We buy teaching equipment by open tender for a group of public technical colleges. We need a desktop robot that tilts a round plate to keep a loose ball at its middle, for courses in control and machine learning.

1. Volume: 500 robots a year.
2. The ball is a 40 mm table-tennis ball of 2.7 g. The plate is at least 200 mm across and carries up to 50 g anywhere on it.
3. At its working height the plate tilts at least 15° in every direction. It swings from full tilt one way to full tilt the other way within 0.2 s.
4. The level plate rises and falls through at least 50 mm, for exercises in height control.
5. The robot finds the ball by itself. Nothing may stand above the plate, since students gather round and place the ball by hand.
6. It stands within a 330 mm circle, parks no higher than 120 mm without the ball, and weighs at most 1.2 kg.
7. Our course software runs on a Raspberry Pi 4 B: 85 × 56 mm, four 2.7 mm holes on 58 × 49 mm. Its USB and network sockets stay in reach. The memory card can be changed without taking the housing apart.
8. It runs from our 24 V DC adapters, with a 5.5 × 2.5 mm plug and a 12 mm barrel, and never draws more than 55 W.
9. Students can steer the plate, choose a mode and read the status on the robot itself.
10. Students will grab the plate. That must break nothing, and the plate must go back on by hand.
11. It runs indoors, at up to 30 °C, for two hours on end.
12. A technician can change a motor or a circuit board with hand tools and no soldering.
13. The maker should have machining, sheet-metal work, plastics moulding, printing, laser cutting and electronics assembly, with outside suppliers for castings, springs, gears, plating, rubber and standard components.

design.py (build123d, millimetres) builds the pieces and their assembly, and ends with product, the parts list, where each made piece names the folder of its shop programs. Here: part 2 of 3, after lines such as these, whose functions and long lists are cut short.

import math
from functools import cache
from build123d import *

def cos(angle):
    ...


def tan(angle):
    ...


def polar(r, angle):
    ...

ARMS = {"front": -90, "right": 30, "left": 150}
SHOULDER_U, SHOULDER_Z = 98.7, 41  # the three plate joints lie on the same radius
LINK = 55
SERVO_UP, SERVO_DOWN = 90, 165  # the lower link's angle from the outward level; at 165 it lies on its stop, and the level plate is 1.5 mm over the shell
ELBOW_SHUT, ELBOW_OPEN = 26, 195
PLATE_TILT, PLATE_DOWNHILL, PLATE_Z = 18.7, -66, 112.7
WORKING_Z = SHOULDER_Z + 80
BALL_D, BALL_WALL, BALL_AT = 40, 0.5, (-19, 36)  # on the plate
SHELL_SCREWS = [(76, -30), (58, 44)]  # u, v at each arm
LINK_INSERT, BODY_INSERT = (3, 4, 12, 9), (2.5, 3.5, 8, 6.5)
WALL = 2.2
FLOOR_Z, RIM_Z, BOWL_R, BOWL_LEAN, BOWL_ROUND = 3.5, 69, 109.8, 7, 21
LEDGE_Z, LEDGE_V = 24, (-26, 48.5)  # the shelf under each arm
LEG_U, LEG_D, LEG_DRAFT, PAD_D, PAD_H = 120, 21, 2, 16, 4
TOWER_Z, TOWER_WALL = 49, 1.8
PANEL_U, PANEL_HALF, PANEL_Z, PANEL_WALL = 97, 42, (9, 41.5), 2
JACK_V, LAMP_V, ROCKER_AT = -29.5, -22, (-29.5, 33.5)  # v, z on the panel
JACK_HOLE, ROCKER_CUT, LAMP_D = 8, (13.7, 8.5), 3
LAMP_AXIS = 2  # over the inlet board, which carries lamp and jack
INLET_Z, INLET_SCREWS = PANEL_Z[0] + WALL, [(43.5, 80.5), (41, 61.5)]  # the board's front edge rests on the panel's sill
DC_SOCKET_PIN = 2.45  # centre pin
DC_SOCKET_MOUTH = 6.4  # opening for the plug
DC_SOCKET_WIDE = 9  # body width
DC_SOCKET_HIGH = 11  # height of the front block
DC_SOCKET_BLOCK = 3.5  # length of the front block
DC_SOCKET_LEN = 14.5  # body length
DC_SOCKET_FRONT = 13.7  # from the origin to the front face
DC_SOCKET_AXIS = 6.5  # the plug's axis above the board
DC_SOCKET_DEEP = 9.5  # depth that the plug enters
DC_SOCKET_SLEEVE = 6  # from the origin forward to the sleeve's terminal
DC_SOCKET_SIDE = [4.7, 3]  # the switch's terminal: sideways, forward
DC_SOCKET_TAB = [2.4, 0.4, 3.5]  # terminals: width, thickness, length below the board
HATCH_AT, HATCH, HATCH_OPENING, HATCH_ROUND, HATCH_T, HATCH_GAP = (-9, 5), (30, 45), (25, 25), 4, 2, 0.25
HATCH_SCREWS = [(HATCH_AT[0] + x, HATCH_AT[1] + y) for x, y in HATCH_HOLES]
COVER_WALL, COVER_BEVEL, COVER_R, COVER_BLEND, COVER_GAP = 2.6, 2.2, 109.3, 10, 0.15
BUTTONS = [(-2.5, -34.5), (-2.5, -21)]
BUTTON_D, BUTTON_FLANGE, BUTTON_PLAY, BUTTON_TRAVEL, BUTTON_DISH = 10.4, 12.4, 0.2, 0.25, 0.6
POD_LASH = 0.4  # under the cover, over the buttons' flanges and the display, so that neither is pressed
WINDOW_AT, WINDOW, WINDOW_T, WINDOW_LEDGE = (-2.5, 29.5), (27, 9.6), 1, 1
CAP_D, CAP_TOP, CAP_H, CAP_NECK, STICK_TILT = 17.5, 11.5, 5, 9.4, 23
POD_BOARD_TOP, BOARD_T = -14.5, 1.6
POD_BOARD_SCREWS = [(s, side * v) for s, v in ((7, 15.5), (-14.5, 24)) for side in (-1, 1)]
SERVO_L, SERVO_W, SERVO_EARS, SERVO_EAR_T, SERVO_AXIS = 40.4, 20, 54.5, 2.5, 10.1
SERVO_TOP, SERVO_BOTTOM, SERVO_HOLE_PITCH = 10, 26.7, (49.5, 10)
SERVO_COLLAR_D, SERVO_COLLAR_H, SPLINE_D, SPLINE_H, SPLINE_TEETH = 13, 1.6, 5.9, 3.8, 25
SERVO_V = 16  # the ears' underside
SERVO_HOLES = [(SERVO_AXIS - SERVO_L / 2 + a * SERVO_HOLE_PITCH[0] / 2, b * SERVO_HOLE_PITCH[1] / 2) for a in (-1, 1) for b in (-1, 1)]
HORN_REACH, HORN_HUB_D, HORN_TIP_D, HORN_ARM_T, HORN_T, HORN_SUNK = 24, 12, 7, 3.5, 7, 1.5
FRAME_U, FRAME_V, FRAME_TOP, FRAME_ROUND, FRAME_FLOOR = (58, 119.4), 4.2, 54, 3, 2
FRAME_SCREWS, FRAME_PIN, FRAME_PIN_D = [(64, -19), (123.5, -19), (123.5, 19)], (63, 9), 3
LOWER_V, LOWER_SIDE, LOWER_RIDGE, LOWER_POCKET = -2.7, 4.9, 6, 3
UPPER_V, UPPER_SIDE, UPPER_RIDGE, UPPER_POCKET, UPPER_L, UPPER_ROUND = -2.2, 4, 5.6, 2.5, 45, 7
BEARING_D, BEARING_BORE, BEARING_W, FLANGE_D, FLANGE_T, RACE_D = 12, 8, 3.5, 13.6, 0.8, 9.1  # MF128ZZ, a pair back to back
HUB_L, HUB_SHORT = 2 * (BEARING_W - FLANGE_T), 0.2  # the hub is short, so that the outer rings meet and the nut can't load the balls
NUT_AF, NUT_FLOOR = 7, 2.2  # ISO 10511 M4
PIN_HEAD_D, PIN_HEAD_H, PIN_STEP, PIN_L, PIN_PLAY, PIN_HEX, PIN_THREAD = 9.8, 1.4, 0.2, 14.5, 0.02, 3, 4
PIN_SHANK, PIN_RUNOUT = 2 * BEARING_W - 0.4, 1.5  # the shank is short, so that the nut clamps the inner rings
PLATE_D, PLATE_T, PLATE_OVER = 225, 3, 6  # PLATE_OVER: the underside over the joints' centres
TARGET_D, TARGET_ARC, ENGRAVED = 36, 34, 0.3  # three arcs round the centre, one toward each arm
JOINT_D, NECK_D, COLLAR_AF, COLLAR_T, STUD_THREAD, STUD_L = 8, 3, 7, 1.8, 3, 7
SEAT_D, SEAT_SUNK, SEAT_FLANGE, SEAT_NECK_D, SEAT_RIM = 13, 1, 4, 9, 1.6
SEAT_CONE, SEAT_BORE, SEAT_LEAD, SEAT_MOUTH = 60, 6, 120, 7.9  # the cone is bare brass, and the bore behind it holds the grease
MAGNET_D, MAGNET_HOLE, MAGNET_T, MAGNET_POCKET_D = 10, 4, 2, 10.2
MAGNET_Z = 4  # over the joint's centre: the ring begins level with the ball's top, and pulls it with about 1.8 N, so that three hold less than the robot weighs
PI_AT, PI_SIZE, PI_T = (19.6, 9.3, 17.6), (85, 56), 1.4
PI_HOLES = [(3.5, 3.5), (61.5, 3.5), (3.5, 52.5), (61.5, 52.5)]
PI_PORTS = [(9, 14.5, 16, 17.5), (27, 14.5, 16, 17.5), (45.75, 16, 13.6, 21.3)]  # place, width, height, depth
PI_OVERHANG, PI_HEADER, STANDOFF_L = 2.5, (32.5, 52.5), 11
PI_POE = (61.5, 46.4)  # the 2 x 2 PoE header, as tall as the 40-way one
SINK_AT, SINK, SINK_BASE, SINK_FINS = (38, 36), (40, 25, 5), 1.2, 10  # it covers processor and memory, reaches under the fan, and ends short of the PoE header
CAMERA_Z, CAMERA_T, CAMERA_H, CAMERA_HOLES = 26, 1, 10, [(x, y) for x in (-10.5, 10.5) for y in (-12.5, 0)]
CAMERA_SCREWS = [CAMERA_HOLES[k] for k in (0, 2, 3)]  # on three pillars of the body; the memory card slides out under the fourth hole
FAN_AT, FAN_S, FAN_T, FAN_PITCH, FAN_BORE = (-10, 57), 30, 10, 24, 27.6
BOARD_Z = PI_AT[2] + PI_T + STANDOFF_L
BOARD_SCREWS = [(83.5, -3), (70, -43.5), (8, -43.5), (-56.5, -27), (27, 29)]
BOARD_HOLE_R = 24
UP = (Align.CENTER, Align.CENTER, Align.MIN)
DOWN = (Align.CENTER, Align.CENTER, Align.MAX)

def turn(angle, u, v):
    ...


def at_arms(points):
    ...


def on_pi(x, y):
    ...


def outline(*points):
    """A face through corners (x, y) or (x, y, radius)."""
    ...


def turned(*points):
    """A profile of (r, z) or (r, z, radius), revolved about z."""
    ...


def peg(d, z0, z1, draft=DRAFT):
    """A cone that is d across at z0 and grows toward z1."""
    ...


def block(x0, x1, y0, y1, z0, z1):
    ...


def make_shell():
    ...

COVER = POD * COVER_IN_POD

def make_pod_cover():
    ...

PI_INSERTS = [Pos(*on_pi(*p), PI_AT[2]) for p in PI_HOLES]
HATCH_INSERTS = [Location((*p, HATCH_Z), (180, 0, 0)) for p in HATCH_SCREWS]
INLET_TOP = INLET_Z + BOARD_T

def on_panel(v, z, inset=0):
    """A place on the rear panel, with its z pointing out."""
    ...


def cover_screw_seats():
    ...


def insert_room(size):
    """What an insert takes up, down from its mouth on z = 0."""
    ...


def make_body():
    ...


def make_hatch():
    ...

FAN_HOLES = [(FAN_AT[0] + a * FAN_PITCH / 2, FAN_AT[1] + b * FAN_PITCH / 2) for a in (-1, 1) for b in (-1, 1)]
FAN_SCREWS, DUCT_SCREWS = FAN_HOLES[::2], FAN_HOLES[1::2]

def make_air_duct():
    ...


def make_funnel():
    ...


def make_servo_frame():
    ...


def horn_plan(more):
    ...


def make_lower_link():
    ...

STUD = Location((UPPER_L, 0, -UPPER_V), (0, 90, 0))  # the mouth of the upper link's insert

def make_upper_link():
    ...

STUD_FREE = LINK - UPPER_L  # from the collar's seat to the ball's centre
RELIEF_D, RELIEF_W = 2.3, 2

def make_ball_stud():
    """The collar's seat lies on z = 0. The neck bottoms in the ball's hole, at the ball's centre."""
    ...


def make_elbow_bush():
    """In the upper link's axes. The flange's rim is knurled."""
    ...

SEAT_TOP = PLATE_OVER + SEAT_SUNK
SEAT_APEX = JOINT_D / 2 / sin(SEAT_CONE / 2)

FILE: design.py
@cache
def make_ball_seat():
    """The joint's centre is the origin. The steep cone bears the side thrust of a folded arm, and lets the ball go straight down."""
    floor, pocket, slope = MAGNET_Z, MAGNET_POCKET_D / 2, tan(SEAT_CONE / 2)
    lead = (SEAT_MOUTH / 2 - (SEAT_APEX - SEAT_RIM) * slope) / (tan(SEAT_LEAD / 2) - slope)
    return turned(((SEAT_APEX - SEAT_RIM - lead) * slope, SEAT_RIM + lead), (SEAT_MOUTH / 2, SEAT_RIM), (SEAT_NECK_D / 2, SEAT_RIM), (SEAT_NECK_D / 2, SEAT_TOP - SEAT_FLANGE),
                  (SEAT_D / 2, SEAT_TOP - SEAT_FLANGE), (SEAT_D / 2, SEAT_TOP - 0.3), (SEAT_D / 2 - 0.3, SEAT_TOP), (pocket, SEAT_TOP), (pocket, floor),
                  (SEAT_BORE / 2, floor), (SEAT_BORE / 2, SEAT_APEX - SEAT_BORE / 2 / slope))


PIN_SOCKET = 2.5


@cache
def make_elbow_pin():
    """The step that bears on the inner ring lies on z = 0; the M4 end points down."""
    top, r, shank = PIN_STEP + PIN_HEAD_H, PIN_THREAD / 2, (BEARING_BORE - PIN_PLAY) / 2
    with BuildPart() as pin:
        add(turned((0, -PIN_L), (r - 0.5, -PIN_L), (r, 0.5 - PIN_L), (r, -PIN_SHANK), (shank - 0.3, -PIN_SHANK), (shank, 0.3 - PIN_SHANK), (shank, 0), (RACE_D / 2, 0),
                   (RACE_D / 2, PIN_STEP), (PIN_HEAD_D / 2, PIN_STEP), (PIN_HEAD_D / 2, top - 0.4), (PIN_HEAD_D / 2 - 0.4, top), (0, top)))
        with BuildSketch(Plane.XY.offset(top)):
            RegularPolygon(PIN_HEX / 2, 6, major_radius=False)
        extrude(amount=-PIN_SOCKET, mode=Mode.SUBTRACT)
        add(turned((0, top), (PIN_HEX / 2, top), (PIN_HEX / 2, top - PIN_SOCKET - 0.2), (0, top - PIN_SOCKET - 0.2 - PIN_HEX / 2 * tan(20))), mode=Mode.SUBTRACT)
    return pin.part


# ---------------------------------------------------------------- plate and controls

SEATS = at_arms([(SHOULDER_U, 0)])
SEAT_POCKET_D = SEAT_D + 0.2


@cache
def make_plate():
    with BuildPart() as plate:
        Cylinder(PLATE_D / 2, PLATE_T, align=UP)
        with Locations(*SEATS):
            Cylinder(SEAT_POCKET_D / 2, SEAT_SUNK, align=UP, mode=Mode.SUBTRACT)
        with BuildSketch():  # the target's arcs, engraved underneath
            for angle in ARMS.values():
                with BuildLine(mode=Mode.PRIVATE) as arc:
                    CenterArc((0, 0), TARGET_D / 2, angle - TARGET_ARC / 2, TARGET_ARC)
                SlotArc(arc.edge(), ENGRAVED)
        extrude(amount=ENGRAVED, mode=Mode.SUBTRACT)
    return plate.part


STICK_D, STICK_FLATS, STICK_TOP, CAP_SOCKET = 4, 3, 21, 7  # the joystick's stem, over its board
CRUSH, CRUSH_W, CRUSH_PLAY = 0.2, 0.6, 0.1  # the cap's crush ribs: their grip across the stem, their width, the play beside them
CAP_CROWN = CAP_TOP - POD_BOARD_TOP - STICK_TOP


@cache
def make_joystick_cap():
    """The stem's end lies on z = 0."""
    top, r = CAP_CROWN, CAP_D / 2
    with BuildPart() as cap:
        with BuildSketch(Plane.XZ):
            with BuildLine():
                dish = ThreePointArc((0, top - 1), (3.2, top - 0.75), (r - 2.4, top))
                rim = ThreePointArc(dish @ 1, (r - 0.7, top - 0.8), (r, top - CAP_H / 2))
                under = ThreePointArc(rim @ 1, (r - 0.7, top - CAP_H + 0.9), (r - 2.2, top - CAP_H))
                Polyline(under @ 1, (r - 2.6, top - CAP_H / 2 - 0.4), (CAP_NECK / 2, top - CAP_H / 2 - 0.9), (CAP_NECK / 2 - 0.3, -CAP_SOCKET), (0, -CAP_SOCKET), dish @ 0)
            make_face()
        revolve(axis=Axis.Z)
        with BuildSketch():
            Circle((STICK_D + CRUSH_PLAY) / 2)
            Rectangle(STICK_FLATS + CRUSH_PLAY, 2 * STICK_D, mode=Mode.INTERSECT)
            with GridLocations(STICK_FLATS - CRUSH + 1, 1, 2, 1):  # a crush rib on each side of the stem
                Rectangle(1, CRUSH_W, mode=Mode.SUBTRACT)
            with GridLocations(1, STICK_D - CRUSH + 1, 1, 2):
                Rectangle(CRUSH_W, 1, mode=Mode.SUBTRACT)
        extrude(amount=-CAP_SOCKET, mode=Mode.SUBTRACT)
        add(peg(STICK_FLATS - 0.4, 1.1 - CAP_SOCKET, -CAP_SOCKET, 45), mode=Mode.SUBTRACT)
    return cap.part


SWITCH_H, BUTTON_SKIN = 9.5, 1.9


@cache
def make_button():
    """In the cover's heights: it stands on its switch, and its flange lies under the cover."""
    under, foot = -COVER_WALL - POD_LASH, POD_BOARD_TOP + SWITCH_H
    return turned((0, -0.3), (BUTTON_D / 2 - 0.1, -0.3, 0.4), (BUTTON_D / 2, under), (BUTTON_FLANGE / 2, under), (BUTTON_FLANGE / 2, under - 1), (BUTTON_D / 2 - 1.3, under - 1),
                  (BUTTON_D / 2 - 1.4, -BUTTON_SKIN), (1.4, -BUTTON_SKIN), (1.3, foot), (0, foot))


@cache
def make_window():
    with BuildPart() as window:
        with BuildSketch():
            SlotOverall(*WINDOW)
        extrude(amount=WINDOW_T)
    return window.part


# ---------------------------------------------------------------- circuit boards

# JST series: pitch, housing past the end pins, depth, the pin row from the front wall, height, mated height, hole
JST = {"XH": (2.5, 2.45, 5.75, 3.4, 7, 9.8, 1), "PH": (2, 1.95, 4.5, 2.8, 6, 8, 0.75)}
# Sockets: series, ways, the pin row's middle, its direction. Each stands on the side that its lead comes from, so that no lead runs under a board.
MAIN_SOCKETS = {
    "supply": ("XH", 4, (27, 53), 180),
    "front": ("XH", 3, (50, -42.6), 0),
    "right": ("XH", 3, (24.5, 43), 0),
    "left": ("XH", 3, (-55, -7), -90),
    "fan": ("XH", 2, (10.5, 61), 90),
    "pod": ("PH", 9, (-44, -42.5), 0),
}
INLET_SOCKETS = {"inlet": ("XH", 4, (52.5, 65.5), 120), "rocker": ("XH", 2, (40.5, 72.5), 90)}
POD_SOCKET = ("PH", 9, (-16.5, 0), 90)
HEADER_PITCH = 2.54
HEADER_PINS = [((k // 2 - 9.5) * HEADER_PITCH, (k % 2 - 0.5) * HEADER_PITCH) for k in range(40)]
STANDOFFS = [on_pi(*p) for p in PI_HOLES[1:]]
MAIN_OUTLINE = [(-37, 75, 3), (20.4, 75, 3), (20.4, 58.5, 2), (36.5, 58.5, 3), (36.5, 44.5, 3), (61, 2, 3), (88, 2, 3), (88, -34, 3), (74, -48, 3), (-62, -48, 6),
                (-62, 0.5, 3), (-37, 44, 3)]
INLET_OUTLINE = [(18.5, 77, 1), (35.5, 77, 1), (35.5, 56.5, 2), (61, 56.5, 2), (61, 71, 2), (47, 83, 2), (38.5, 87, 1), (38.5, 94, 1), (18.5, 94, 1)]
JACK_AT = (-JACK_V, PANEL_U - PANEL_WALL - 0.4 - DC_SOCKET_FRONT)
JACK_TABS = [(0, 0, 0), (0, DC_SOCKET_SLEEVE, 0), (-DC_SOCKET_SIDE[0], DC_SOCKET_SIDE[1], 90)]  # from the centre pin's tab: x, y, the tab's direction
LAMP_AT, LAMP_LEGS, LAMP_BEND = (-LAMP_V, 91.2), [(1.27, 0), (-1.27, 0)], 1.27  # the legs' middle; cathode, anode; from there to the flange
POD_OUTLINE = [(-20, -28, 2), (-9, -28, 1), (-9, -40, 2), (4, -40, 2), (10.5, -20, 2), (10.5, 20, 2), (4, 40, 2), (-9, 40, 2), (-9, 28, 1), (-20, 28, 2)]
POT_PINS = [[(-10, k * 2.5) for k in (-1, 0, 1)], [(k * 2.5, -10) for k in (-1, 0, 1)]]
PUSH_PINS = [(-3.25, 10), (3.25, 10)]
STICK_LEGS = [(a * 6.3, b * 6.3) for a in (-1, 1) for b in (-1, 1)]
SWITCH_PINS = [(a * 3.25, b * 2.25) for a in (-1, 1) for b in (-1, 1)]
# The display is the bare panel, on a board of its own with the header along its side: glass across, along, thick; its lit area; the margin at two edges
GLASS, LIT_AREA, GLASS_MARGIN = (11.5, 30, 1.4), (5.6, 22.4), 2.1
GLASS_AT = (WINDOW_AT[0] + (GLASS[0] - LIT_AREA[0]) / 2 - GLASS_MARGIN, WINDOW_AT[1] - (GLASS[1] - LIT_AREA[1]) / 2 + GLASS_MARGIN)
GLASS_END = GLASS_AT[1] - GLASS[1] / 2  # where its flexible tail leaves and folds under the board
TAIL_W, TAIL_UNDER, TAIL_T, TAIL_PITCH, TAIL_WAYS = 9, 6.5, 0.2, 0.62, 14
DISPLAY_STRIP = 3.9  # of the board, beside the glass
DISPLAY_Z = -POD_BOARD_TOP - COVER_WALL - POD_LASH - GLASS[2] - BOARD_T  # the header's height
DISPLAY_PINS = [(GLASS_AT[0] - GLASS[0] / 2 - 2, GLASS_END + 2.2 + k * HEADER_PITCH) for k in range(4)]


def pin_row(series, ways):
    return [((k - (ways - 1) / 2) * JST[series][0], 0) for k in range(ways)]


def socket_pins(series, ways, at, angle):
    return [(at[0] + x, at[1] + y) for x, y in (turn(angle, *p) for p in pin_row(series, ways))]


def header_pins():
    return [on_pi(PI_HEADER[0] + x, PI_HEADER[1] + y) for x, y in HEADER_PINS]


def drilled_board(plan, holes):
    with BuildPart() as board:
        with BuildSketch():
            add(plan)
            for d, places in holes:
                with Locations(*places):
                    Circle(d / 2, mode=Mode.SUBTRACT)
        extrude(amount=BOARD_T)
    return board.part


def main_board_plan():
    with BuildSketch() as plan:
        add(outline(*MAIN_OUTLINE))
        Circle(BOARD_HOLE_R, mode=Mode.SUBTRACT)  # clears the funnel
        with Locations(FAN_AT):
            Circle(FAN_BORE / 2 - 0.5, mode=Mode.SUBTRACT)
    return plan.sketch


@cache
def make_main_board():
    sockets = [(JST[s[0]][6], socket_pins(*s)) for s in MAIN_SOCKETS.values()]
    return drilled_board(main_board_plan(), [(2.7, STANDOFFS), (3.2, BOARD_SCREWS + FAN_HOLES), (1, header_pins()), *sockets])


@cache
def make_inlet_board():
    with BuildSketch() as plan:
        add(outline(*INLET_OUTLINE))
        with Locations(*[Location((JACK_AT[0] + x, JACK_AT[1] + y), angle) for x, y, angle in JACK_TABS]):
            SlotOverall(3, 1, mode=Mode.SUBTRACT)
    sockets = [(JST[s[0]][6], socket_pins(*s)) for s in INLET_SOCKETS.values()]
    return drilled_board(plan.sketch, [(2.2, INLET_SCREWS), (0.9, [(LAMP_AT[0] + x, LAMP_AT[1] + y) for x, y in LAMP_LEGS]), *sockets])


def display_board_plan():
    with BuildSketch() as plan:
        with Locations((GLASS_AT[0] - DISPLAY_STRIP / 2, GLASS_AT[1])):
            RectangleRounded(GLASS[0] + DISPLAY_STRIP, GLASS[1], 1)
    return plan.sketch


@cache
def make_display_board():
    """In the pod board's axes."""
    return drilled_board(display_board_plan(), [(1, DISPLAY_PINS)])


@cache
def make_pod_board():
    switches = [(s + x, v + y) for s, v in BUTTONS for x, y in SWITCH_PINS]
    return drilled_board(outline(*POD_OUTLINE), [(2.2, POD_BOARD_SCREWS), (1.1, switches), (1, [*POT_PINS[0], *POT_PINS[1], *PUSH_PINS, *DISPLAY_PINS]),
                                                 (1.4, STICK_LEGS), (JST["PH"][6], socket_pins(*POD_SOCKET))])


# ---------------------------------------------------------------- bought pieces

def tails(places, d=0.6):
    """Pins that pass through a board whose top is z = 0."""
    return [Solid.make_cylinder(d / 2, 3, Plane((x, y, -3))) for x, y in places]


def socket(series, ways):
    pitch, end, depth, front, height, _, hole = JST[series]
    half = (ways - 1) * pitch / 2 + end
    with BuildPart() as housing:
        add(block(-half, half, -front, depth - front, 0, height))
        add(block(0.8 - half, half - 0.8, 0.8 - front, depth - front - 0.8, 1.8, height), mode=Mode.SUBTRACT)
        add(block(-0.7, 0.7, -front, 1 - front, 2.5, height), mode=Mode.SUBTRACT)  # keyway
        add(tails(pin_row(series, ways), hole - 0.2))
    return housing.part


def plug(series, ways):
    pitch, end, depth, front, _, mated, _ = JST[series]
    half = (ways - 1) * pitch / 2 + end - 0.85
    with BuildPart() as housing:
        add(block(-half, half, 0.85 - front, depth - front - 0.85, 1.8, mated))
        add(block(-0.6, 0.6, -front, 1 - front, 3, mated))  # key
    return housing.part


def make_supply_socket():
    return socket("XH", 4)


def make_supply_plug():
    return plug("XH", 4)


def make_servo_socket():
    return socket("XH", 3)


def make_servo_plug():
    return plug("XH", 3)


def make_two_way_socket():
    return socket("XH", 2)


def make_two_way_plug():
    return plug("XH", 2)


def make_pod_socket():
    return socket("PH", 9)


def make_pod_plug():
    return plug("PH", 9)


def make_header_socket():
    with BuildPart() as strip:
        Box(20 * HEADER_PITCH, 5, 8.5, align=UP)
        with Locations(*[(x, y, 8.5) for x, y in HEADER_PINS]):
            Box(0.7, 0.7, 6.5, align=DOWN, mode=Mode.SUBTRACT)
        add(tails(HEADER_PINS, 0.8))
    return strip.part


def make_servo_case():
    """The ears' underside lies on z = 0; the output's axis is z."""
    mid, top = SERVO_AXIS - SERVO_L / 2, SERVO_TOP + SERVO_COLLAR_H
    with BuildPart() as case:
        with BuildSketch(Plane.XY.offset(-SERVO_BOTTOM)):
            with Locations((mid, 0)):
                RectangleRounded(SERVO_L, SERVO_W, 1)
        extrude(amount=SERVO_TOP + SERVO_BOTTOM)
        chamfer(case.edges().group_by(Axis.Z)[-1], 0.6)
        with BuildSketch(Plane.XY.offset(4.9), Plane.XY.offset(-17.5)):  # seams between lid, middle and floor
            with Locations((mid, 0)):
                Rectangle(SERVO_L + 1, SERVO_W + 1)
                RectangleRounded(SERVO_L - 0.5, SERVO_W - 0.5, 0.8, mode=Mode.SUBTRACT)
        extrude(amount=0.25, mode=Mode.SUBTRACT)
        with BuildSketch():
            with Locations((mid, 0)):
                RectangleRounded(SERVO_EARS, SERVO_W - 1, 1.6)
            with Locations(*SERVO_HOLES):
                Circle(1.6, mode=Mode.SUBTRACT)
        extrude(amount=SERVO_EAR_T)
        with BuildSketch(Plane.XY.offset(SERVO_TOP)):
            Circle(SERVO_COLLAR_D / 2)
            with Locations((-8, 0)):
                Circle(5)
        extrude(amount=SERVO_COLLAR_H)
        with Locations((0, 0, top)):
            Hole(SPLINE_D / 2 + 0.05, 5)
        add(block(SERVO_AXIS, SERVO_AXIS + 1.2, -3, 3, 2.5 - SERVO_BOTTOM, 5.5 - SERVO_BOTTOM))  # the lead's grommet
    return case.part


SPLINE_TOP = SERVO_TOP + SERVO_COLLAR_H + SPLINE_H


def spline_plan(more):
    return outline(*[polar(SPLINE_D / 2 + more - 0.3 * (k % 2), 180 * k / SPLINE_TEETH) for k in range(2 * SPLINE_TEETH)])


def make_servo_output():
    with BuildPart() as output:
        with Locations((0, 0, SPLINE_TOP - SPLINE_H)):
            Cylinder(SPLINE_D / 2, 5, align=DOWN)
        with BuildSketch(Plane.XY.offset(SPLINE_TOP)):
            add(spline_plan(0))
        extrude(amount=-SPLINE_H)
        with Locations((0, 0, SPLINE_TOP)):
            Hole(1.5, 6)
    return output.part


def make_horn():
    """In the lower link's axes."""
    end, spline = HORN_SUNK - HORN_T, LOWER_V - (SERVO_V - SPLINE_TOP)
    with BuildPart() as horn:
        with BuildSketch(Plane.XY.offset(HORN_SUNK)):
            add(horn_plan(0))
        extrude(amount=-HORN_ARM_T)
        with BuildSketch(Plane.XY.offset(-0.2)):  # the split hub
            add(outline((-7.5, -4.5, 1), (-2, -6, 2), (3, -5.6, 2), (7, -3, 2), (7, 3, 2), (3, 5.6, 2), (-2, 6, 2), (-7.5, 4.5, 1)))
        extrude(amount=end + 0.2)
        add(block(-8, 0, -0.4, 0.4, end, HORN_SUNK), mode=Mode.SUBTRACT)
        with BuildSketch(Plane.XY.offset(spline)):
            add(spline_plan(0.01))
        extrude(amount=end - spline, mode=Mode.SUBTRACT)
        for side in (-1, 1):
            with Locations(Location((-5.3, side * 4.2, end / 2), (-90 * side, 0, 0))):
                Cylinder(1, 3, align=UP, mode=Mode.SUBTRACT)
        Hole(1.6)
        with Locations((HORN_REACH, 0)):
            Hole(1.5)
    return horn.part


def make_bearing_outer():
    """The flange's seat lies on z = 0."""
    return turned((RACE_D / 2 + 0.05, FLANGE_T - BEARING_W + 0.2), (5.5, FLANGE_T - BEARING_W + 0.2), (5.5, FLANGE_T - BEARING_W), (BEARING_D / 2, FLANGE_T - BEARING_W), (BEARING_D / 2, 0),
                  (FLANGE_D / 2, 0), (FLANGE_D / 2, FLANGE_T), (5.5, FLANGE_T), (5.5, FLANGE_T - 0.2), (RACE_D / 2 + 0.05, FLANGE_T - 0.2))


def make_bearing_inner():
    return turned((BEARING_BORE / 2, FLANGE_T - BEARING_W), (RACE_D / 2, FLANGE_T - BEARING_W), (RACE_D / 2, FLANGE_T), (BEARING_BORE / 2, FLANGE_T))


def ring(d, bore, z0, z1):
    return turned((bore / 2, z0), (d / 2, z0), (d / 2, z1), (bore / 2, z1))


def nut(d, flats, height, collar=0):
    with BuildPart() as body:
        with BuildSketch():
            RegularPolygon(flats / 2, 6, major_radius=False)
        extrude(amount=height)
        if collar:
            add(turned((0, height), (flats * 0.47, height), (flats * 0.47, height + collar * 0.6), (flats * 0.4, height + collar), (0, height + collar)))
        Hole(d / 2)
    return body.part


def make_elbow_nut():
    return nut(PIN_THREAD, NUT_AF, 3.2, 1.8)


def make_fan_nut():
    return nut(3, 5.5, 2.4, 1.6)


def blind_insert(size):
    """Both bands are knurled."""
    with BuildPart() as insert:
        add(insert_room(size))
        Hole(size[0] / 2, size[3])
    return insert.part


def make_link_insert():
    return blind_insert(LINK_INSERT)


def make_body_insert():
    return blind_insert(BODY_INSERT)


def make_joint_ball():
    with BuildPart() as ball:
        Sphere(JOINT_D / 2)
        Cylinder(NECK_D / 2, JOINT_D, align=DOWN, mode=Mode.SUBTRACT)
    return ball.part


def make_magnet():
    return ring(MAGNET_D, MAGNET_HOLE, 0, MAGNET_T)


def pan_screw(d, length, head_d, head_h, pointed=False):
    tip = [(0.1 * d, -length), (d / 2, 0.8 * d - length)] if pointed else [(0.38 * d, -length), (d / 2, 0.12 * d - length)]
    with BuildPart() as screw:
        add(turned((0, -length), *tip, (d / 2, 0), (head_d / 2, 0), (head_d / 2, 0.5 * head_h), (0.32 * head_d, head_h), (0, head_h)))
        with Locations((0, 0, head_h), Location((0, 0, head_h), (0, 0, 90))):
            Box(0.5 * head_d, 0.12 * head_d, 0.6 * head_h, align=DOWN, mode=Mode.SUBTRACT)
    return screw.part


def button_screw(length):
    with BuildPart() as screw:
        add(turned((0, -length), (1.15, -length), (1.5, 0.35 - length), (1.5, 0), (2.85, 0), (2.85, 0.3), (2.4, 0.9), (1.3, 1.65), (0, 1.65)))
        with BuildSketch(Plane.XY.offset(1.65)):
            RegularPolygon(1, 6, major_radius=False)
        extrude(amount=-1.1, mode=Mode.SUBTRACT)
    return screw.part


def make_tapping_screw():
    return pan_screw(2.9, 9.5, 5.5, 2.4, True)


def make_shell_screw():
    return pan_screw(2.9, 13, 5.5, 2.4, True)


def make_camera_screw():
    return pan_screw(2, 6, 3.8, 1.65, True)


def make_pod_board_screw():
    return pan_screw(2, 8, 3.8, 1.65, True)


def make_computer_screw():
    return pan_screw(2.5, 5, 5, 2.1)


def make_hatch_screw():
    return pan_screw(2.5, 6, 5, 2.1)


def make_fan_screw():
    return pan_screw(3, 16, 5.6, 2.4)


def make_duct_screw():
    return pan_screw(2.9, 19, 5.5, 2.4, True)


def make_spline_screw():
    return button_screw(12)


def make_horn_screw():
    return button_screw(6)


def make_standoff():
    with BuildPart() as standoff:
        with BuildSketch():
            RegularPolygon(2.5, 6, major_radius=False)
        extrude(amount=STANDOFF_L)
        Cylinder(1.25, 6, align=DOWN)
        with Locations((0, 0, STANDOFF_L)):
            Hole(1.25, 5)
    return standoff.part


def make_foot_pad():
    return turned((0, 0), (PAD_D / 2, 0), (0.42 * PAD_D, -PAD_H), (0, -PAD_H))


def make_ball():
    with BuildPart() as ball:
        Sphere(BALL_D / 2)
        Sphere(BALL_D / 2 - BALL_WALL, mode=Mode.SUBTRACT)
    return ball.part


PI_SOC, PI_MEMORY, PI_CAMERA_PORT = ((29.25, 32.5), 15, 15, 2.4), ((45, 32.5), 10, 15, 1), ((45, 11.5), 4, 22, 5.5)  # place, length, width, height


def make_computer():
    """The board's top lies on z = 0."""
    with BuildPart() as computer:
        with BuildSketch():
            RectangleRounded(*PI_SIZE, 3, align=(Align.MIN, Align.MIN))
            with Locations(*PI_HOLES):
                Circle(1.35, mode=Mode.SUBTRACT)
        extrude(amount=-PI_T)
        parts = [PI_SOC, PI_MEMORY, ((59, 24), 8, 8, 1), ((59, 38), 6, 6, 1), ((12, 42.5), 11, 13, 1.6), (PI_HEADER, 20 * HEADER_PITCH, 5, 2.5), (PI_POE, 5, 5, 2.5),
                 PI_CAMERA_PORT, ((4, 28), 4, 22, 5.5), ((11.2, 3.7), 9, 7.4, 3.2), ((26, 3.7), 6.5, 7.4, 3), ((39.5, 3.7), 6.5, 7.4, 3), ((54, 6), 7, 12, 6)]
        for at, length, width, height in parts:
            with Locations(at):
                Box(length, width, height, align=UP)
        with Locations(*[(PI_HEADER[0] + x, PI_HEADER[1] + y, 2.5) for x, y in HEADER_PINS]):
            Box(0.64, 0.64, 6, align=UP)
        with Locations((*PI_POE, 2.5)):
            with GridLocations(HEADER_PITCH, HEADER_PITCH, 2, 2):
                Box(0.64, 0.64, 6, align=UP)
        add(block(-2, 13, 22.5, 33.5, -PI_T - 1.4, -PI_T))  # the memory card in its holder
    return computer.part


def make_usb_socket():
    """Two USB A receptacles, their mouths on x = 0."""
    _, width, height, depth = PI_PORTS[0]
    with BuildPart() as stack:
        add(block(-depth, 0, -width / 2, width / 2, 0, height))
        for z in (1.5, 9.9):
            add(block(-9, 0, -6.25, 6.25, z, z + 5.1), mode=Mode.SUBTRACT)
            add(block(-9, -0.6, -5.5, 5.5, z + 2.7, z + 4.5))
    return stack.part


def make_network_socket():
    """RJ45, its mouth on x = 0."""
    _, width, height, depth = PI_PORTS[2]
    with BuildPart() as jack:
        add(block(-depth, 0, -width / 2, width / 2, 0, height))
        add([block(-14, 0, -5.9, 5.9, 4.4, 11.3), block(-14, 0, -3.1, 3.1, 2.8, 5), block(-14, 0, -2, 2, 1.2, 3)], mode=Mode.SUBTRACT)
        add([block(-0.3, 0, y - 1.4, y + 1.4, 1.2, 3.4) for y in (-5.6, 5.6)], mode=Mode.SUBTRACT)  # its two lamps' windows
    return jack.part


def make_heat_sink():
    """In the computer's axes. It is stuck to the processor, and by its gap pad to the memory; the fins lead the fan's air along it."""
    (length, width, height), seat = SINK, PI_SOC[3]
    pitch = (width - 1) / (SINK_FINS - 1)
    with BuildPart() as sink:
        with Locations((*SINK_AT, seat)):
            Box(*SINK, align=UP)
        with Locations((*SINK_AT, seat + SINK_BASE)):
            with GridLocations(1, pitch, 1, SINK_FINS - 1):
                Box(length, pitch - 1, height, align=UP, mode=Mode.SUBTRACT)
        with Locations((*PI_MEMORY[0], seat)):
            Box(*PI_MEMORY[1:3], seat - PI_MEMORY[3], align=DOWN)
    return sink.part


def make_camera():
    """The board's underside lies on z = 0; the lens' axis is z."""
    with BuildPart() as camera:
        with BuildSketch():
            with Locations((0, -2.7)):
                RectangleRounded(25, 23.6, 1.5)
            with Locations(*CAMERA_HOLES):
                Circle(1.1, mode=Mode.SUBTRACT)
        extrude(amount=CAMERA_T)
        add(block(-4.25, 4.25, -4.25, 4.25, CAMERA_T, CAMERA_T + 3.5))
        add(turned((0, 4), (3.5, 4), (3.5, CAMERA_H - 3), (5, CAMERA_H - 3), (5, CAMERA_H - 0.3), (3.8, CAMERA_H - 0.3), (3.4, CAMERA_H - 0.7), (2, CAMERA_H - 0.2), (0, CAMERA_H)))
        add(block(-10, 10, 3.6, 9.1, -2.5, 0))  # the ribbon's socket
    return camera.part


FAN_HUB, FAN_STRUT = 16, 1.8

def make_fan_frame():
    with BuildPart() as frame:
        with BuildSketch():
            RectangleRounded(FAN_S, FAN_S, 2.5)
            Circle(FAN_BORE / 2, mode=Mode.SUBTRACT)
            with GridLocations(FAN_PITCH, FAN_PITCH, 2, 2):
                Circle(1.6, mode=Mode.SUBTRACT)
        extrude(amount=FAN_T)
        with BuildSketch():
            Circle(FAN_HUB / 2)
            with PolarLocations(FAN_BORE / 2 - 3, 3):
                Rectangle(7, 3)
        extrude(amount=FAN_STRUT)
        Cylinder(1.5, FAN_T - 2, align=UP)  # the bearing tube
    return frame.part


def make_fan_rotor():
    with BuildPart() as rotor:
        add(turned((1.55, FAN_STRUT + 0.4), (FAN_HUB / 2, FAN_STRUT + 0.4), (FAN_HUB / 2, FAN_T - 0.5, 0.6), (0, FAN_T - 0.5), (0, FAN_T - 1.95), (1.55, FAN_T - 1.95)))
        with PolarLocations(10, 7):
            with Locations(Location((0, 0, 5.8), (45, 0, 0))):
                Box(6, 7, 0.7)
    return rotor.part


STICK_PIVOT = 7


def make_joystick():
    """Its board's top is z = 0."""
    with BuildPart() as unit:
        Box(16, 16, 11.2, align=UP)
        add([block(-11.6, -8, -4.8, 4.8, 0, 11), block(-4.8, 4.8, -11.6, -8, 0, 11), block(-4.2, 4.2, 8, 12.4, 0, 6)])  # two potentiometers, the push switch
        with Locations((0, 0, STICK_PIVOT)):
            Sphere(4.05, mode=Mode.SUBTRACT)
            add(turned((0, 2), (3.4, 2), (6.5, 3.2), (6.5, 5), (0, 5)), mode=Mode.SUBTRACT)
        add(tails([*POT_PINS[0], *POT_PINS[1], *PUSH_PINS], 0.8) + tails(STICK_LEGS, 1.2))
    return unit.part


def make_joystick_stem():
    with BuildPart() as stem:
        Sphere(4)
        with BuildSketch():
            Circle(STICK_D / 2)
            Rectangle(STICK_FLATS, STICK_D, mode=Mode.INTERSECT)
        extrude(amount=STICK_TOP - STICK_PIVOT)
    return stem.part


def make_switch():
    with BuildPart() as body:
        Box(6, 6, 3.5, align=UP)
        with Locations((0, 0, 3.5)):
            Hole(1.8, 1.3)
        with Locations(*[(x, y, -3.5) for x, y in SWITCH_PINS]):
            Box(0.6, 0.7, 4.8, align=UP)
    return body.part


def make_switch_plunger():
    return turned((0, 2.7), (1.75, 2.7), (1.75, SWITCH_H - 0.15), (1.6, SWITCH_H), (0, SWITCH_H))


def make_display():
    """In the display board's axes. The glass's thickness includes its adhesive tape."""
    with BuildPart() as panel:
        with Locations((*GLASS_AT, BOARD_T)):
            Box(*GLASS, align=UP)
        with BuildSketch(Plane.YZ.offset(GLASS_AT[0])):
            with Locations((GLASS_END, (BOARD_T + 0.6) / 2)):
                Circle((BOARD_T + 0.6) / 2 + TAIL_T)
                Circle((BOARD_T + 0.6) / 2, mode=Mode.SUBTRACT)
                Rectangle(5, 5, align=(Align.MIN, Align.CENTER), mode=Mode.SUBTRACT)
            with Locations((GLASS_END, 0)):
                Rectangle(TAIL_UNDER, TAIL_T, align=(Align.MIN, Align.MAX))
        extrude(amount=TAIL_W / 2, both=True)
    return panel.part


def make_display_header():
    """In the pod board's axes."""
    with BuildPart() as header:
        with Locations(tuple((a + b) / 2 for a, b in zip(DISPLAY_PINS[0], DISPLAY_PINS[-1]))):
            Box(2.5, 4 * HEADER_PITCH, DISPLAY_Z, align=UP)
        with Locations(*DISPLAY_PINS):
            add(make_header_pin(), mode=Mode.SUBTRACT)
    return header.part


def make_header_pin():
    return block(-0.32, 0.32, -0.32, 0.32, -3, DISPLAY_Z + 2.8)


def make_dc_socket_body():
    back = DC_SOCKET_LEN - DC_SOCKET_FRONT
    with BuildPart() as body:
        with Locations((0, DC_SOCKET_BLOCK / 2 - DC_SOCKET_FRONT, DC_SOCKET_HIGH / 2)):
            Box(DC_SOCKET_WIDE, DC_SOCKET_BLOCK, DC_SOCKET_HIGH)
        with Locations((0, back, DC_SOCKET_AXIS / 2)):
            Box(DC_SOCKET_WIDE, DC_SOCKET_LEN - 1, DC_SOCKET_AXIS, align=(Align.CENTER, Align.MAX, Align.CENTER))
        with Locations(Location((0, back, DC_SOCKET_AXIS), (90, 0, 0))):
            Cylinder(0.9 * (DC_SOCKET_HIGH - DC_SOCKET_AXIS), DC_SOCKET_LEN - 1, align=(Align.CENTER, Align.CENTER, Align.MIN))  # round back
        with Locations(Location((0, -DC_SOCKET_FRONT, DC_SOCKET_AXIS), (90, 0, 0))):
            Cylinder(DC_SOCKET_MOUTH / 2, DC_SOCKET_DEEP, align=(Align.CENTER, Align.CENTER, Align.MAX), mode=Mode.SUBTRACT)
        side, ahead = DC_SOCKET_SIDE
        with Locations((side, -ahead, 0)):
            Box(2 * DC_SOCKET_TAB[1], DC_SOCKET_TAB[0], 2 * DC_SOCKET_TAB[2], mode=Mode.SUBTRACT)  # room for the switch's terminal
    return body.part


def make_dc_socket_metal():
    wide, thick, long = DC_SOCKET_TAB
    side, ahead = DC_SOCKET_SIDE
    with BuildPart() as metal:
        with Locations(Location((0, DC_SOCKET_DEEP - DC_SOCKET_FRONT, DC_SOCKET_AXIS), (90, 0, 0))):
            Cylinder(DC_SOCKET_PIN / 2, DC_SOCKET_DEEP - 1, align=(Align.CENTER, Align.CENTER, Align.MIN))
            fillet(metal.edges().group_by(Axis.Y)[0], 0.3 * DC_SOCKET_PIN)
        with Locations((0, 0, -long / 2), (0, -DC_SOCKET_SLEEVE, -long / 2)):
            Box(wide, thick, long)
        with Locations((side, -ahead, 0)):
            Box(thick, wide, 2 * long)
    return metal.part


def make_lamp():
    """The flange lies on z = 0; the legs are bent toward -y, through the board."""
    with BuildPart() as lamp:
        add(turned((0, 0), (1.9, 0), (1.9, 1), (LAMP_D / 2, 1), (LAMP_D / 2, 5.1, 1.4), (0, 5.1)))
        for x, _ in LAMP_LEGS:
            add([block(x - 0.25, x + 0.25, -0.25, 0.25, -LAMP_BEND, 0), block(x - 0.25, x + 0.25, -LAMP_AXIS - 2.8, 0.25, -LAMP_BEND - 0.25, 0.25 - LAMP_BEND)])
    return lamp.part


ROCKER_TILT, ROCKER_PIVOT = 11, 0.75


def make_power_switch():
    length, width = 13.2, 8.2
    with BuildPart() as housing:
        with BuildSketch():
            RectangleRounded(15, 10.5, 1)
        extrude(amount=1.5)
        chamfer(housing.edges().group_by(Axis.Z)[-1], 0.5)
        Box(length, width, 10.5, align=DOWN)
        with BuildSketch(Plane.XZ):  # snap wedges
            add(outline((length / 2, -1.6), (length / 2 + 0.7, -2.4), (length / 2, -6.8)))
            mirror(about=Plane.YZ)
        extrude(amount=1.9, both=True)
        with Locations((0, 0, -4)):
            Box(11.2, 6.8, 10, align=UP, mode=Mode.SUBTRACT)
        with Locations(Location((0, 0, ROCKER_PIVOT), (90, 0, 0))):
            Cylinder(0.65, 7.7, mode=Mode.SUBTRACT)
        with Locations((0, 0, -10.5), (5, 0, -10.5)):
            Box(0.8, 2.8, 6, align=DOWN)
    return housing.part


def make_rocker():
    r = 5.45
    with BuildPart() as rocker:
        with BuildSketch(Plane.XZ):
            Circle(r)
            add(outline((0, 1.05), (r, 1.05 + r * tan(ROCKER_TILT)), (r, -2), (-r, -2), (-r, 1.05 + r * tan(ROCKER_TILT))), mode=Mode.INTERSECT)
        extrude(amount=3.25, both=True)
        Cylinder(0.6, 7.6, rotation=(90, 0, 0))
    return rocker.part


# ---------------------------------------------------------------- places

def plate_place(tilt, downhill, z):
    """The plate tilts without twisting, and slips aside so that each joint stays in its arm's plane."""
    slip = polar(SHOULDER_U * (1 - cos(tilt)) / 2, 3 * ARMS["front"] - 2 * downhill + 180)
    return Pos(*slip, z) * Rot(0, 0, downhill) * Rot(0, tilt, 0) * Rot(0, 0, -downhill)


JOINTS = plate_place(PLATE_TILT, PLATE_DOWNHILL, PLATE_Z)
BALL = JOINTS * Pos(*BALL_AT, PLATE_OVER + PLATE_T + BALL_D / 2)
PI = Pos(PI_AT[0], PI_AT[1], PI_AT[2] + PI_T) * Rot(0, 0, 90)
POD_BOARD = COVER * Pos(0, 0, POD_BOARD_TOP)
FLIP = Rot(180, 0, 0)
BOARD_TOP = BOARD_Z + BOARD_T


def point(place, x=0, y=0, z=0):
    return [round(c, 3) for c in (place * Pos(x, y, z)).position]


def way(place, x=0, y=0, z=1):
    return [round(c, 5) for c in (place * Pos(x, y, z)).position - place.position]


class Arm:
    """The places of one arm's pieces under the plate."""

    def __init__(self, name, number, plate=JOINTS):
        self.name, self.n, self.base = name, number, Rot(0, 0, ARMS[name])
        self.seat = plate * self.base * Pos(SHOULDER_U, 0)
        u, _, z = (self.base.inverse() * self.seat).position - (SHOULDER_U, 0, SHOULDER_Z)
        line, bend = math.degrees(math.atan2(z, u)), math.degrees(math.acos(math.hypot(u, z) / (2 * LINK)))
        self.angle = line + bend
        self.stop = round(SERVO_DOWN - self.angle, 1)
        self.elbow_stops = [round(angle - 180 + 2 * bend, 1) for angle in (ELBOW_SHUT, ELBOW_OPEN)]
        side = lambda v: self.base * Pos(SHOULDER_U, v, SHOULDER_Z) * Rot(90, 0, 0)
        self.frame = self.base * Pos(SHOULDER_U, 0, LEDGE_Z)
        self.servo = side(SERVO_V)
        self.output = self.servo * Rot(0, 0, self.angle)
        self.lower = side(LOWER_V) * Rot(0, 0, self.angle)
        self.bearing, self.back_bearing = self.lower * Pos(LINK, 0, HUB_L), self.lower * Pos(LINK, 0) * FLIP
        self.upper = self.lower * Pos(LINK, 0, LOWER_V - UPPER_V) * Rot(0, 0, -2 * bend) * FLIP
        self.stud = self.upper * STUD


arms = [Arm(name, k + 1) for k, name in enumerate(ARMS)]
bearings = [a.bearing for a in arms] + [a.back_bearing for a in arms]
sockets = {name: Pos(*at, z) * Rot(0, 0, angle) for table, z in ((MAIN_SOCKETS, BOARD_TOP), (INLET_SOCKETS, INLET_TOP)) for name, (_, _, at, angle) in table.items()}
jack = Pos(*JACK_AT, INLET_TOP) * Rot(0, 0, 180)
pod_socket = POD_BOARD * Pos(*POD_SOCKET[2]) * Rot(0, 0, POD_SOCKET[3])

if __name__ == "__main__":
    copies = lambda piece, places: [place * piece for place in places]
    tapping = make_tapping_screw()
    assembly = Compound(children=[
        Location() * make_body(),  # Body-1
        Location() * make_shell(),  # Shell-1
        Location() * make_funnel(),  # Funnel-1
        COVER * make_pod_cover(),  # Pod cover-1
        *copies(make_foot_pad(), [Pos(x, y, PAD_H) for x, y in at_arms([(LEG_U, 0)])]),  # Foot pad
        *copies(make_shell_screw(), [Pos(x, y, TOWER_Z - WALL) * FLIP for x, y in at_arms(SHELL_SCREWS)]),  # Shell screw
        *copies(make_servo_frame(), [a.frame for a in arms]),  # Servo frame
        *copies(tapping, [Pos(x, y, LEDGE_Z + FRAME_FLOOR) for x, y in at_arms(FRAME_SCREWS)]),  # Frame screw
        *copies(make_servo_case(), [a.servo for a in arms]),  # Servo
        *copies(tapping, [a.servo * Pos(x, y) * FLIP for a in arms for x, y in SERVO_HOLES]),  # Servo screw
        *copies(make_servo_output(), [a.output for a in arms]),  # Servo output
        *copies(make_horn(), [a.lower for a in arms]),  # Horn
        *copies(make_lower_link(), [a.lower for a in arms]),  # Lower link
        *copies(make_spline_screw(), [a.lower * Pos(0, 0, LOWER_RIDGE - 2) for a in arms]),  # Spline screw
        *copies(make_horn_screw(), [a.lower * Pos(HORN_REACH, 0, LOWER_RIDGE - 2) for a in arms]),  # Horn screw
        *copies(make_bearing_outer(), bearings),  # Bearing outer ring
        *copies(make_bearing_inner(), bearings),  # Bearing inner ring
        *copies(make_elbow_pin(), [a.bearing * Pos(0, 0, FLANGE_T) for a in arms]),  # Elbow pin
        *copies(make_upper_link(), [a.upper for a in arms]),  # Upper link
        *copies(make_elbow_bush(), [a.upper for a in arms]),  # Elbow bush
        *copies(make_elbow_nut(), [a.upper * Pos(0, 0, NUT_FLOOR) for a in arms]),  # Elbow nut
        *copies(make_link_insert(), [a.stud for a in arms]),  # Link insert
        *copies(make_ball_stud(), [a.stud for a in arms]),  # Ball stud
        *copies(make_joint_ball(), [a.stud * Pos(0, 0, STUD_FREE) for a in arms]),  # Joint ball
        *copies(make_ball_seat(), [a.seat for a in arms]),  # Ball seat
        *copies(make_magnet(), [a.seat * Pos(0, 0, MAGNET_Z) for a in arms]),  # Magnet
        JOINTS * Pos(0, 0, PLATE_OVER) * make_plate(),  # Plate-1
        BALL * make_ball(),  # Ball-1
        *copies(make_body_insert(), PI_INSERTS + HATCH_INSERTS),  # Body insert
        PI * make_computer(),  # Computer-1
        *copies(make_usb_socket(), [PI * Pos(PI_SIZE[0] + PI_OVERHANG, p[0]) for p in PI_PORTS[:2]]),  # USB socket
        PI * Pos(PI_SIZE[0] + PI_OVERHANG, PI_PORTS[2][0]) * make_network_socket(),  # Network socket-1
        PI * make_heat_sink(),  # Heat sink-1
        *copies(make_standoff(), [PI * Pos(*p) for p in PI_HOLES[1:]]),  # Standoff
        *copies(make_computer_screw(), [PI * Pos(*PI_HOLES[0]), *[Pos(*p, BOARD_TOP) for p in STANDOFFS]]),  # Computer screw
        Pos(*HATCH_AT, FLOOR_Z) * make_hatch(),  # Hatch-1
        *copies(make_hatch_screw(), [Pos(*p, FLOOR_Z) * FLIP for p in HATCH_SCREWS]),  # Hatch screw
        Pos(0, 0, CAMERA_Z) * make_camera(),  # Camera-1
        *copies(make_camera_screw(), [Pos(*p, CAMERA_Z + CAMERA_T) for p in CAMERA_SCREWS]),  # Camera screw
        Pos(0, 0, BOARD_Z) * make_main_board(),  # Main board-1
        *copies(tapping, [Pos(*p, BOARD_TOP) for p in BOARD_SCREWS]),  # Board screw
        PI * Pos(*PI_HEADER, STANDOFF_L) * FLIP * make_header_socket(),  # Header socket-1
        *copies(make_supply_socket(), [sockets["supply"], sockets["inlet"]]),  # Supply socket
        *copies(make_supply_plug(), [sockets["supply"], sockets["inlet"]]),  # Supply plug
        *copies(make_servo_socket(), [sockets[name] for name in ARMS]),  # Servo socket
        *copies(make_servo_plug(), [sockets[name] for name in ARMS]),  # Servo plug
        *copies(make_two_way_socket(), [sockets["fan"], sockets["rocker"]]),  # Two-way socket
        *copies(make_two_way_plug(), [sockets["fan"], sockets["rocker"]]),  # Two-way plug
        *copies(make_pod_socket(), [sockets["pod"], pod_socket]),  # Pod socket
        *copies(make_pod_plug(), [sockets["pod"], pod_socket]),  # Pod plug
        Pos(*FAN_AT, BOARD_TOP) * make_fan_frame(),  # Fan-1
        Pos(*FAN_AT, BOARD_TOP) * make_fan_rotor(),  # Fan rotor-1
        *copies(make_fan_screw(), [Pos(*p, BOARD_Z) * FLIP for p in FAN_SCREWS]),  # Fan screw
        *copies(make_fan_nut(), [Pos(*p, BOARD_TOP + FAN_T) for p in FAN_SCREWS]),  # Fan nut
        Location() * make_air_duct(),  # Air duct-1
        *copies(make_duct_screw(), [Pos(*p, BOARD_Z) * FLIP for p in DUCT_SCREWS]),  # Duct screw
        Pos(0, 0, INLET_Z) * make_inlet_board(),  # Inlet board-1
        *copies(make_camera_screw(), [Pos(*p, INLET_TOP) for p in INLET_SCREWS]),  # Inlet screw
        jack * make_dc_socket_body(),  # Power jack-1
        jack * make_dc_socket_metal(),  # Jack contacts-1
        Pos(LAMP_AT[0], LAMP_AT[1] + LAMP_BEND, INLET_TOP + LAMP_AXIS) * Rot(90, 180, 0) * make_lamp(),  # Power lamp-1
        on_panel(*ROCKER_AT) * make_power_switch(),  # Power switch-1
        on_panel(*ROCKER_AT) * Pos(0, 0, ROCKER_PIVOT) * Rot(0, ROCKER_TILT, 0) * make_rocker(),  # Rocker-1
        POD_BOARD * Pos(0, 0, -BOARD_T) * make_pod_board(),  # Pod board-1
        *copies(make_pod_board_screw(), [POD_BOARD * Pos(*p, -BOARD_T) * FLIP for p in POD_BOARD_SCREWS]),  # Pod board screw
        *copies(tapping, [seat * Pos(0, 0, -2) * FLIP for seat in cover_screw_seats()]),  # Cover screw
        POD_BOARD * make_joystick(),  # Joystick-1
        POD_BOARD * Pos(0, 0, STICK_PIVOT) * make_joystick_stem(),  # Joystick stem-1
        POD_BOARD * Pos(0, 0, STICK_TOP) * make_joystick_cap(),  # Joystick cap-1
        *copies(make_switch(), [POD_BOARD * Pos(*p) for p in BUTTONS]),  # Switch
        *copies(make_switch_plunger(), [POD_BOARD * Pos(*p) for p in BUTTONS]),  # Switch plunger
        *copies(make_button(), [COVER * Pos(*p) for p in BUTTONS]),  # Button
        POD_BOARD * make_display_header(),  # Display header-1
        *copies(make_header_pin(), [POD_BOARD * Pos(*p) for p in DISPLAY_PINS]),  # Display pin
        POD_BOARD * Pos(0, 0, DISPLAY_Z) * make_display_board(),  # Display board-1
        POD_BOARD * Pos(0, 0, DISPLAY_Z) * make_display(),  # Display-1
        COVER * Pos(*WINDOW_AT, -WINDOW_T - 0.2) * Rot(0, 0, 90) * make_window(),  # Window-1
    ])

    def names(piece, *numbers):
        return [f"{piece}-{n}" for n in numbers]

    def every(piece, count):
        return names(piece, *range(1, count + 1))

    def made(folder, material, finish, **more):
        return {"folder": folder, "material": material, "finish": finish, **more}

    def unit(name, material, finish, grams, **more):
        return {"bought": name, "material": material, "finish": finish, "grams": grams, **more}

    def thread(male, d, pitch, z0, z1, x=0):
        return {"male": male, "d": d, "pitch": pitch, "from": [x, 0, z0], "to": [x, 0, z1]}

    def wire(d, colour, *corners):
        """A wire along straight runs, bent at each corner to a radius of 3.2 diameters."""
        spots = [Vector(*p) for p in corners]
        runs = [(b - a).normalized() for a, b in zip(spots, spots[1:])]
        through = [(spots[0], runs[0])]
        for spot, a, b in zip(spots[1:], runs, runs[1:]):
            cut = 3.2 * d * tan(a.get_angle(b) / 2)
            through += [(spot - a * cut, a), (spot + b * cut, b)]
        return {"d": d, "finish": f"{colour} plastic", "through": [["base", list(p), list(w)] for p, w in (*through, (spots[-1], runs[-1]))]}

    def lead(d, colours, start, run, name):
        """A lead of several cores to a plug on the main board. start(k) gives a core's first corners, k being its place from the middle."""
        series, ways, _, _ = MAIN_SOCKETS[name]
        pitch, top, reach = JST[series][0], JST[series][5], 3.4 * d
        cores = []
        for n, colour in enumerate(colours):
            k = n - (ways - 1) / 2
            beside = Vector(0.8, 0.45, 0.4) * k * d if ways < 4 else Vector(n % 3 - 1, n // 3 - 1, (n % 3 - n // 3) / 2) * d
            end = [point(sockets[name], k * pitch, 0, z) for z in (top + reach, top)]
            cores.append(wire(d, colour, *start(k), *[Vector(*p) + beside for p in run], *end))
        return cores

    def servo_lead(arm, *run):
        """It turns down and back, between the servo and its shelf. run: its further corners, in the arm's axes."""
        u, v = SHOULDER_U + SERVO_AXIS + 1.2, SERVO_V + SERVO_BOTTOM - 4
        start = lambda k: [point(arm.base, a, v + 1.3 * k, z) for a, z in ((u, SHOULDER_Z), (u + 5, SHOULDER_Z), (u + 5, LEDGE_Z + 3), (90, LEDGE_Z + 3))]
        return lead(1.3, ("brown", "red", "orange"), start, [point(arm.base, *p) for p in run], arm.name)

    def from_plug(name, k, rise):
        """The first corners of a core that leaves an XH plug, k places from its middle."""
        return [point(sockets[name], k * JST["XH"][0], 0, JST["XH"][5] + z) for z in (0, rise)]

    def arm_steps(a):
        n, out, back = a.n, way(a.lower), way(a.lower, z=-1)
        return [
            {"group": f"links {n}", "steps": [
                {"put": [f"Elbow bush-{n}", f"Link insert-{n}"]},
                {"put": [f"Upper link-{n}"], "from": out, "travel": 10},  # moulded over them
                {"put": [f"Ball stud-{n}"], "from": way(a.stud), "travel": 10},
                {"put": [f"Joint ball-{n}"], "from": way(a.stud), "travel": 10},
                {"put": [f"Elbow nut-{n}"], "from": back, "travel": 10},
                {"group": f"lower link {n}", "steps": [
                    {"put": [f"Lower link-{n}"]},
                    {"put": [f"Bearing outer ring-{n}", f"Bearing inner ring-{n}"], "from": out, "travel": 10},
                    {"put": [f"Bearing outer ring-{n + 3}", f"Bearing inner ring-{n + 3}"], "from": back, "travel": 10},
                    {"put": [f"Horn-{n}"], "from": back, "travel": 10},
                    {"put": [f"Horn screw-{n}"], "from": out, "travel": 10}]},
                {"put": [f"@lower link {n}"], "from": out, "travel": 15},
                {"put": [f"Elbow pin-{n}"], "from": out, "travel": 18}]},
            {"group": f"arm {n}", "steps": [
                {"put": [f"Servo frame-{n}"]},
                {"put": [f"Servo-{n}", f"Servo output-{n}"], "from": back, "travel": 30},
                {"put": names("Servo screw", *range(4 * n - 3, 4 * n + 1)), "from": back, "travel": 14},
                {"put": [f"@links {n}"], "from": out, "travel": 25},
                {"put": [f"Spline screw-{n}"], "from": out, "travel": 16}]},
            {"put": [f"@arm {n}"], "from": above, "travel": 60},
            {"put": names("Frame screw", *range(3 * n - 2, 3 * n + 1)), "from": above, "travel": 55}]

    def balance(tilt, z, ball, seconds, aside=0):
        plate = plate_place(tilt, PLATE_DOWNHILL + aside, z)
        servos = {f"{a.name} shoulder": round(Arm(a.name, a.n, plate).angle - a.angle, 1) for a in arms}
        return {"move": {**servos, "ball": round(ball + BALL_OFF, 1)}, "seconds": seconds}

    above, below = [0, 0, 1], [0, 0, -1]
    BALL_OFF = math.hypot(*BALL_AT)
    front, right, left = arms
    normal, inward = way(COVER), way(COVER, z=-1)
    rocker = on_panel(*ROCKER_AT)
    port_x, port_y = on_pi(*PI_CAMERA_PORT[0])
    working = {f"{a.name} shoulder": round(Arm(a.name, a.n, Pos(0, 0, WORKING_Z)).angle - a.angle, 1) for a in arms}
    SERVO = "digital hobby servo 180 degrees, standard case 55 g, metal gears, two ball bearings, 6 V, 71 rpm, 0.9 N m and 1.7 A stalled"
    BEARING = "flanged ball bearing MF128ZZ, 8 x 12 x 3.5"
    COMPUTER = "Raspberry Pi 4 B computer with memory card, 5 V 3 A"
    FAN = "axial fan 30 x 30 x 10, 5 V 0.7 W, 7 m3/h"
    STICK = "thumb joystick 16 x 16, two 10k potentiometers and push switch, spring centred"
    SWITCH = "tactile switch 6 x 6 x 9.5, through-hole, 3.5 N"
    ROCKER = "rocker switch 15 x 10.5, cut-out 13.5 x 8.5, 1-pole, 3 A"
    JACK = "DC barrel socket 5.5 x 2.5, for boards, 24 V 5 A"
    STACKER = "board stacker, 4-way at 2.54 mm, 8.5 mm between the boards"
    BLACK = "#242426 plastic"

    product = {
        "name": "Ball-balancing platform robot",
        "yearly": 500,
        "pieces": {
            "Body": made("body", "ABS", BLACK),
            "Shell": made("shell", "ABS", "#f2f2f2 plastic"),
            "Funnel": made("funnel", "ABS", BLACK),
            "Pod cover": made("pod_cover", "ABS", BLACK),
            "Hatch": made("hatch", "ABS", BLACK),
            "Air duct": made("air_duct", "ABS", BLACK),
            "Servo frame": made("servo_frame", "ABS", BLACK),
            "Lower link": made("lower_link", "PA6-GF30", "#303032 plastic"),
            "Upper link": made("upper_link", "PA6-GF30", "#303032 plastic"),
            "Elbow pin": made("elbow_pin", "stainless steel 303", "stainless steel", threads=[thread(True, PIN_THREAD, 0.7, -PIN_SHANK - PIN_RUNOUT, -PIN_L)]),
            "Elbow bush": made("elbow_bush", "brass C360", "brass"),
            "Ball stud": made("ball_stud", "free-cutting steel 11SMnPb30", "nickel", threads=[thread(True, STUD_THREAD, 0.5, -RELIEF_W, -STUD_L)]),
            "Ball seat": made("ball_seat", "brass C360", "nickel"),
            "Plate": made("plate", "acrylic", "clear"),
            "Joystick cap": made("joystick_cap", "ABS", "#303032 plastic"),
            "Button": made("button", "ABS", "#303032 plastic"),
            "Window": made("window", "acrylic", "#3c3e42 plastic"),
            "Main board": made("main_board", "FR4", "#1c1c1e plastic"),
            "Pod board": made("pod_board", "FR4", "#1c1c1e plastic"),
            "Inlet board": made("inlet_board", "FR4", "#1c1c1e plastic"),
            "Display board": made("display_board", "FR4", "#1c1c1e plastic"),
            "Servo": unit(SERVO, "pa6, glass-filled", "black plastic", 53.8),
            "Servo output": unit(SERVO, "steel", "steel", 1.2, threads=[thread(False, 3, 0.5, SPLINE_TOP, SPLINE_TOP - 6)]),
            "Horn": unit("clamping servo horn, 25 teeth, M3 at 24 mm", "aluminium", "aluminium", 3, threads=[thread(False, 3, 0.5, HORN_SUNK, HORN_SUNK - HORN_ARM_T, HORN_REACH)]),
            "Bearing outer ring": unit(BEARING, "steel", "steel", 0.8),
            "Bearing inner ring": unit(BEARING, "steel", "steel", 0.35),
            "Joint ball": unit("drilled ball 8 mm, blind hole 3 x 4, magnetic stainless steel, hardened and lapped", "stainless steel 420", "stainless steel", 1.9),
            "Magnet": unit("ring magnet 10 x 4 x 2, magnetised along, neodymium N52", "neodymium magnet", "nickel", 1),
            "Ball": unit("table-tennis ball 40 mm", "ABS", "#ff9a3c plastic", 2.7, prop=True),
            "Computer": unit(COMPUTER, "FR4", "green paint", 31),
            "USB socket": unit(COMPUTER, "steel", "nickel", 5),
            "Network socket": unit(COMPUTER, "steel", "nickel", 5),
            "Heat sink": unit("self-adhesive heat sink 40 x 25 x 5, with a gap pad for the memory", "aluminium", "aluminium", 7.5),
            "Camera": unit("camera module 5 MP, 25 x 24, with a low 160 deg M7 lens, 3.3 V, 15-way ribbon", "FR4", "black plastic", 4),
            "Fan": unit(FAN, "pbt, glass-filled", "black plastic", 5.2),
            "Fan rotor": unit(FAN, "pbt, glass-filled", "dark grey plastic", 3.6),
            "Joystick": unit(STICK, "steel", "steel", 5),
            "Joystick stem": unit(STICK, "pom", "black plastic", 0.6),
            "Switch": unit(SWITCH, "pa6", "black plastic", 0.25),
            "Switch plunger": unit(SWITCH, "pom", "grey plastic", 0.1),
            "Display": unit("bare OLED panel 0.91 inch, 128 x 32, glass 30 x 11.5, I2C, 3.3 V, 14-way solder tail at 0.62 mm", "glass", "black plastic", 1.1),
            "Display header": unit(STACKER, "pbt", "black plastic", 0.3),
            "Display pin": unit(STACKER, "brass, tin-plated", "tin", 0.05),
            "Power switch": unit(ROCKER, "pa66", "black plastic", 1.4),
            "Rocker": unit(ROCKER, "pa66", "black plastic", 0.5),
            "Power jack": unit(JACK, "pbt", "black plastic", 1.23),
            "Jack contacts": unit(JACK, "brass, nickel-plated", "nickel", 0.55),
            "Power lamp": unit("right-angle LED 3 mm with formed leads, white, 20 mA", "epoxy", "#dce8ff plastic", 0.1),
            "Header socket": unit("socket strip for the computer's 40-way header, 2 x 20 at 2.54 mm, 8.5 mm high", "pbt", "black plastic", 3),
            "Supply socket": unit("JST XH board socket, 4-way, 3 A", "pa66", "white plastic", 0.4),
            "Supply plug": unit("JST XH keyed plug, 4-way, 3 A", "pa66", "white plastic", 0.4),
            "Servo socket": unit("JST XH board socket, 3-way, 3 A", "pa66", "white plastic", 0.3),
            "Servo plug": unit("JST XH keyed plug, 3-way, 3 A", "pa66", "white plastic", 0.3),
            "Two-way socket": unit("JST XH board socket, 2-way, 3 A", "pa66", "white plastic", 0.2),
            "Two-way plug": unit("JST XH keyed plug, 2-way, 3 A", "pa66", "white plastic", 0.2),
            "Pod socket": unit("JST PH board socket, 9-way, 2 A", "pa66", "white plastic", 0.5),
            "Pod plug": unit("JST PH keyed plug, 9-way, 2 A", "pa66", "white plastic", 0.5),
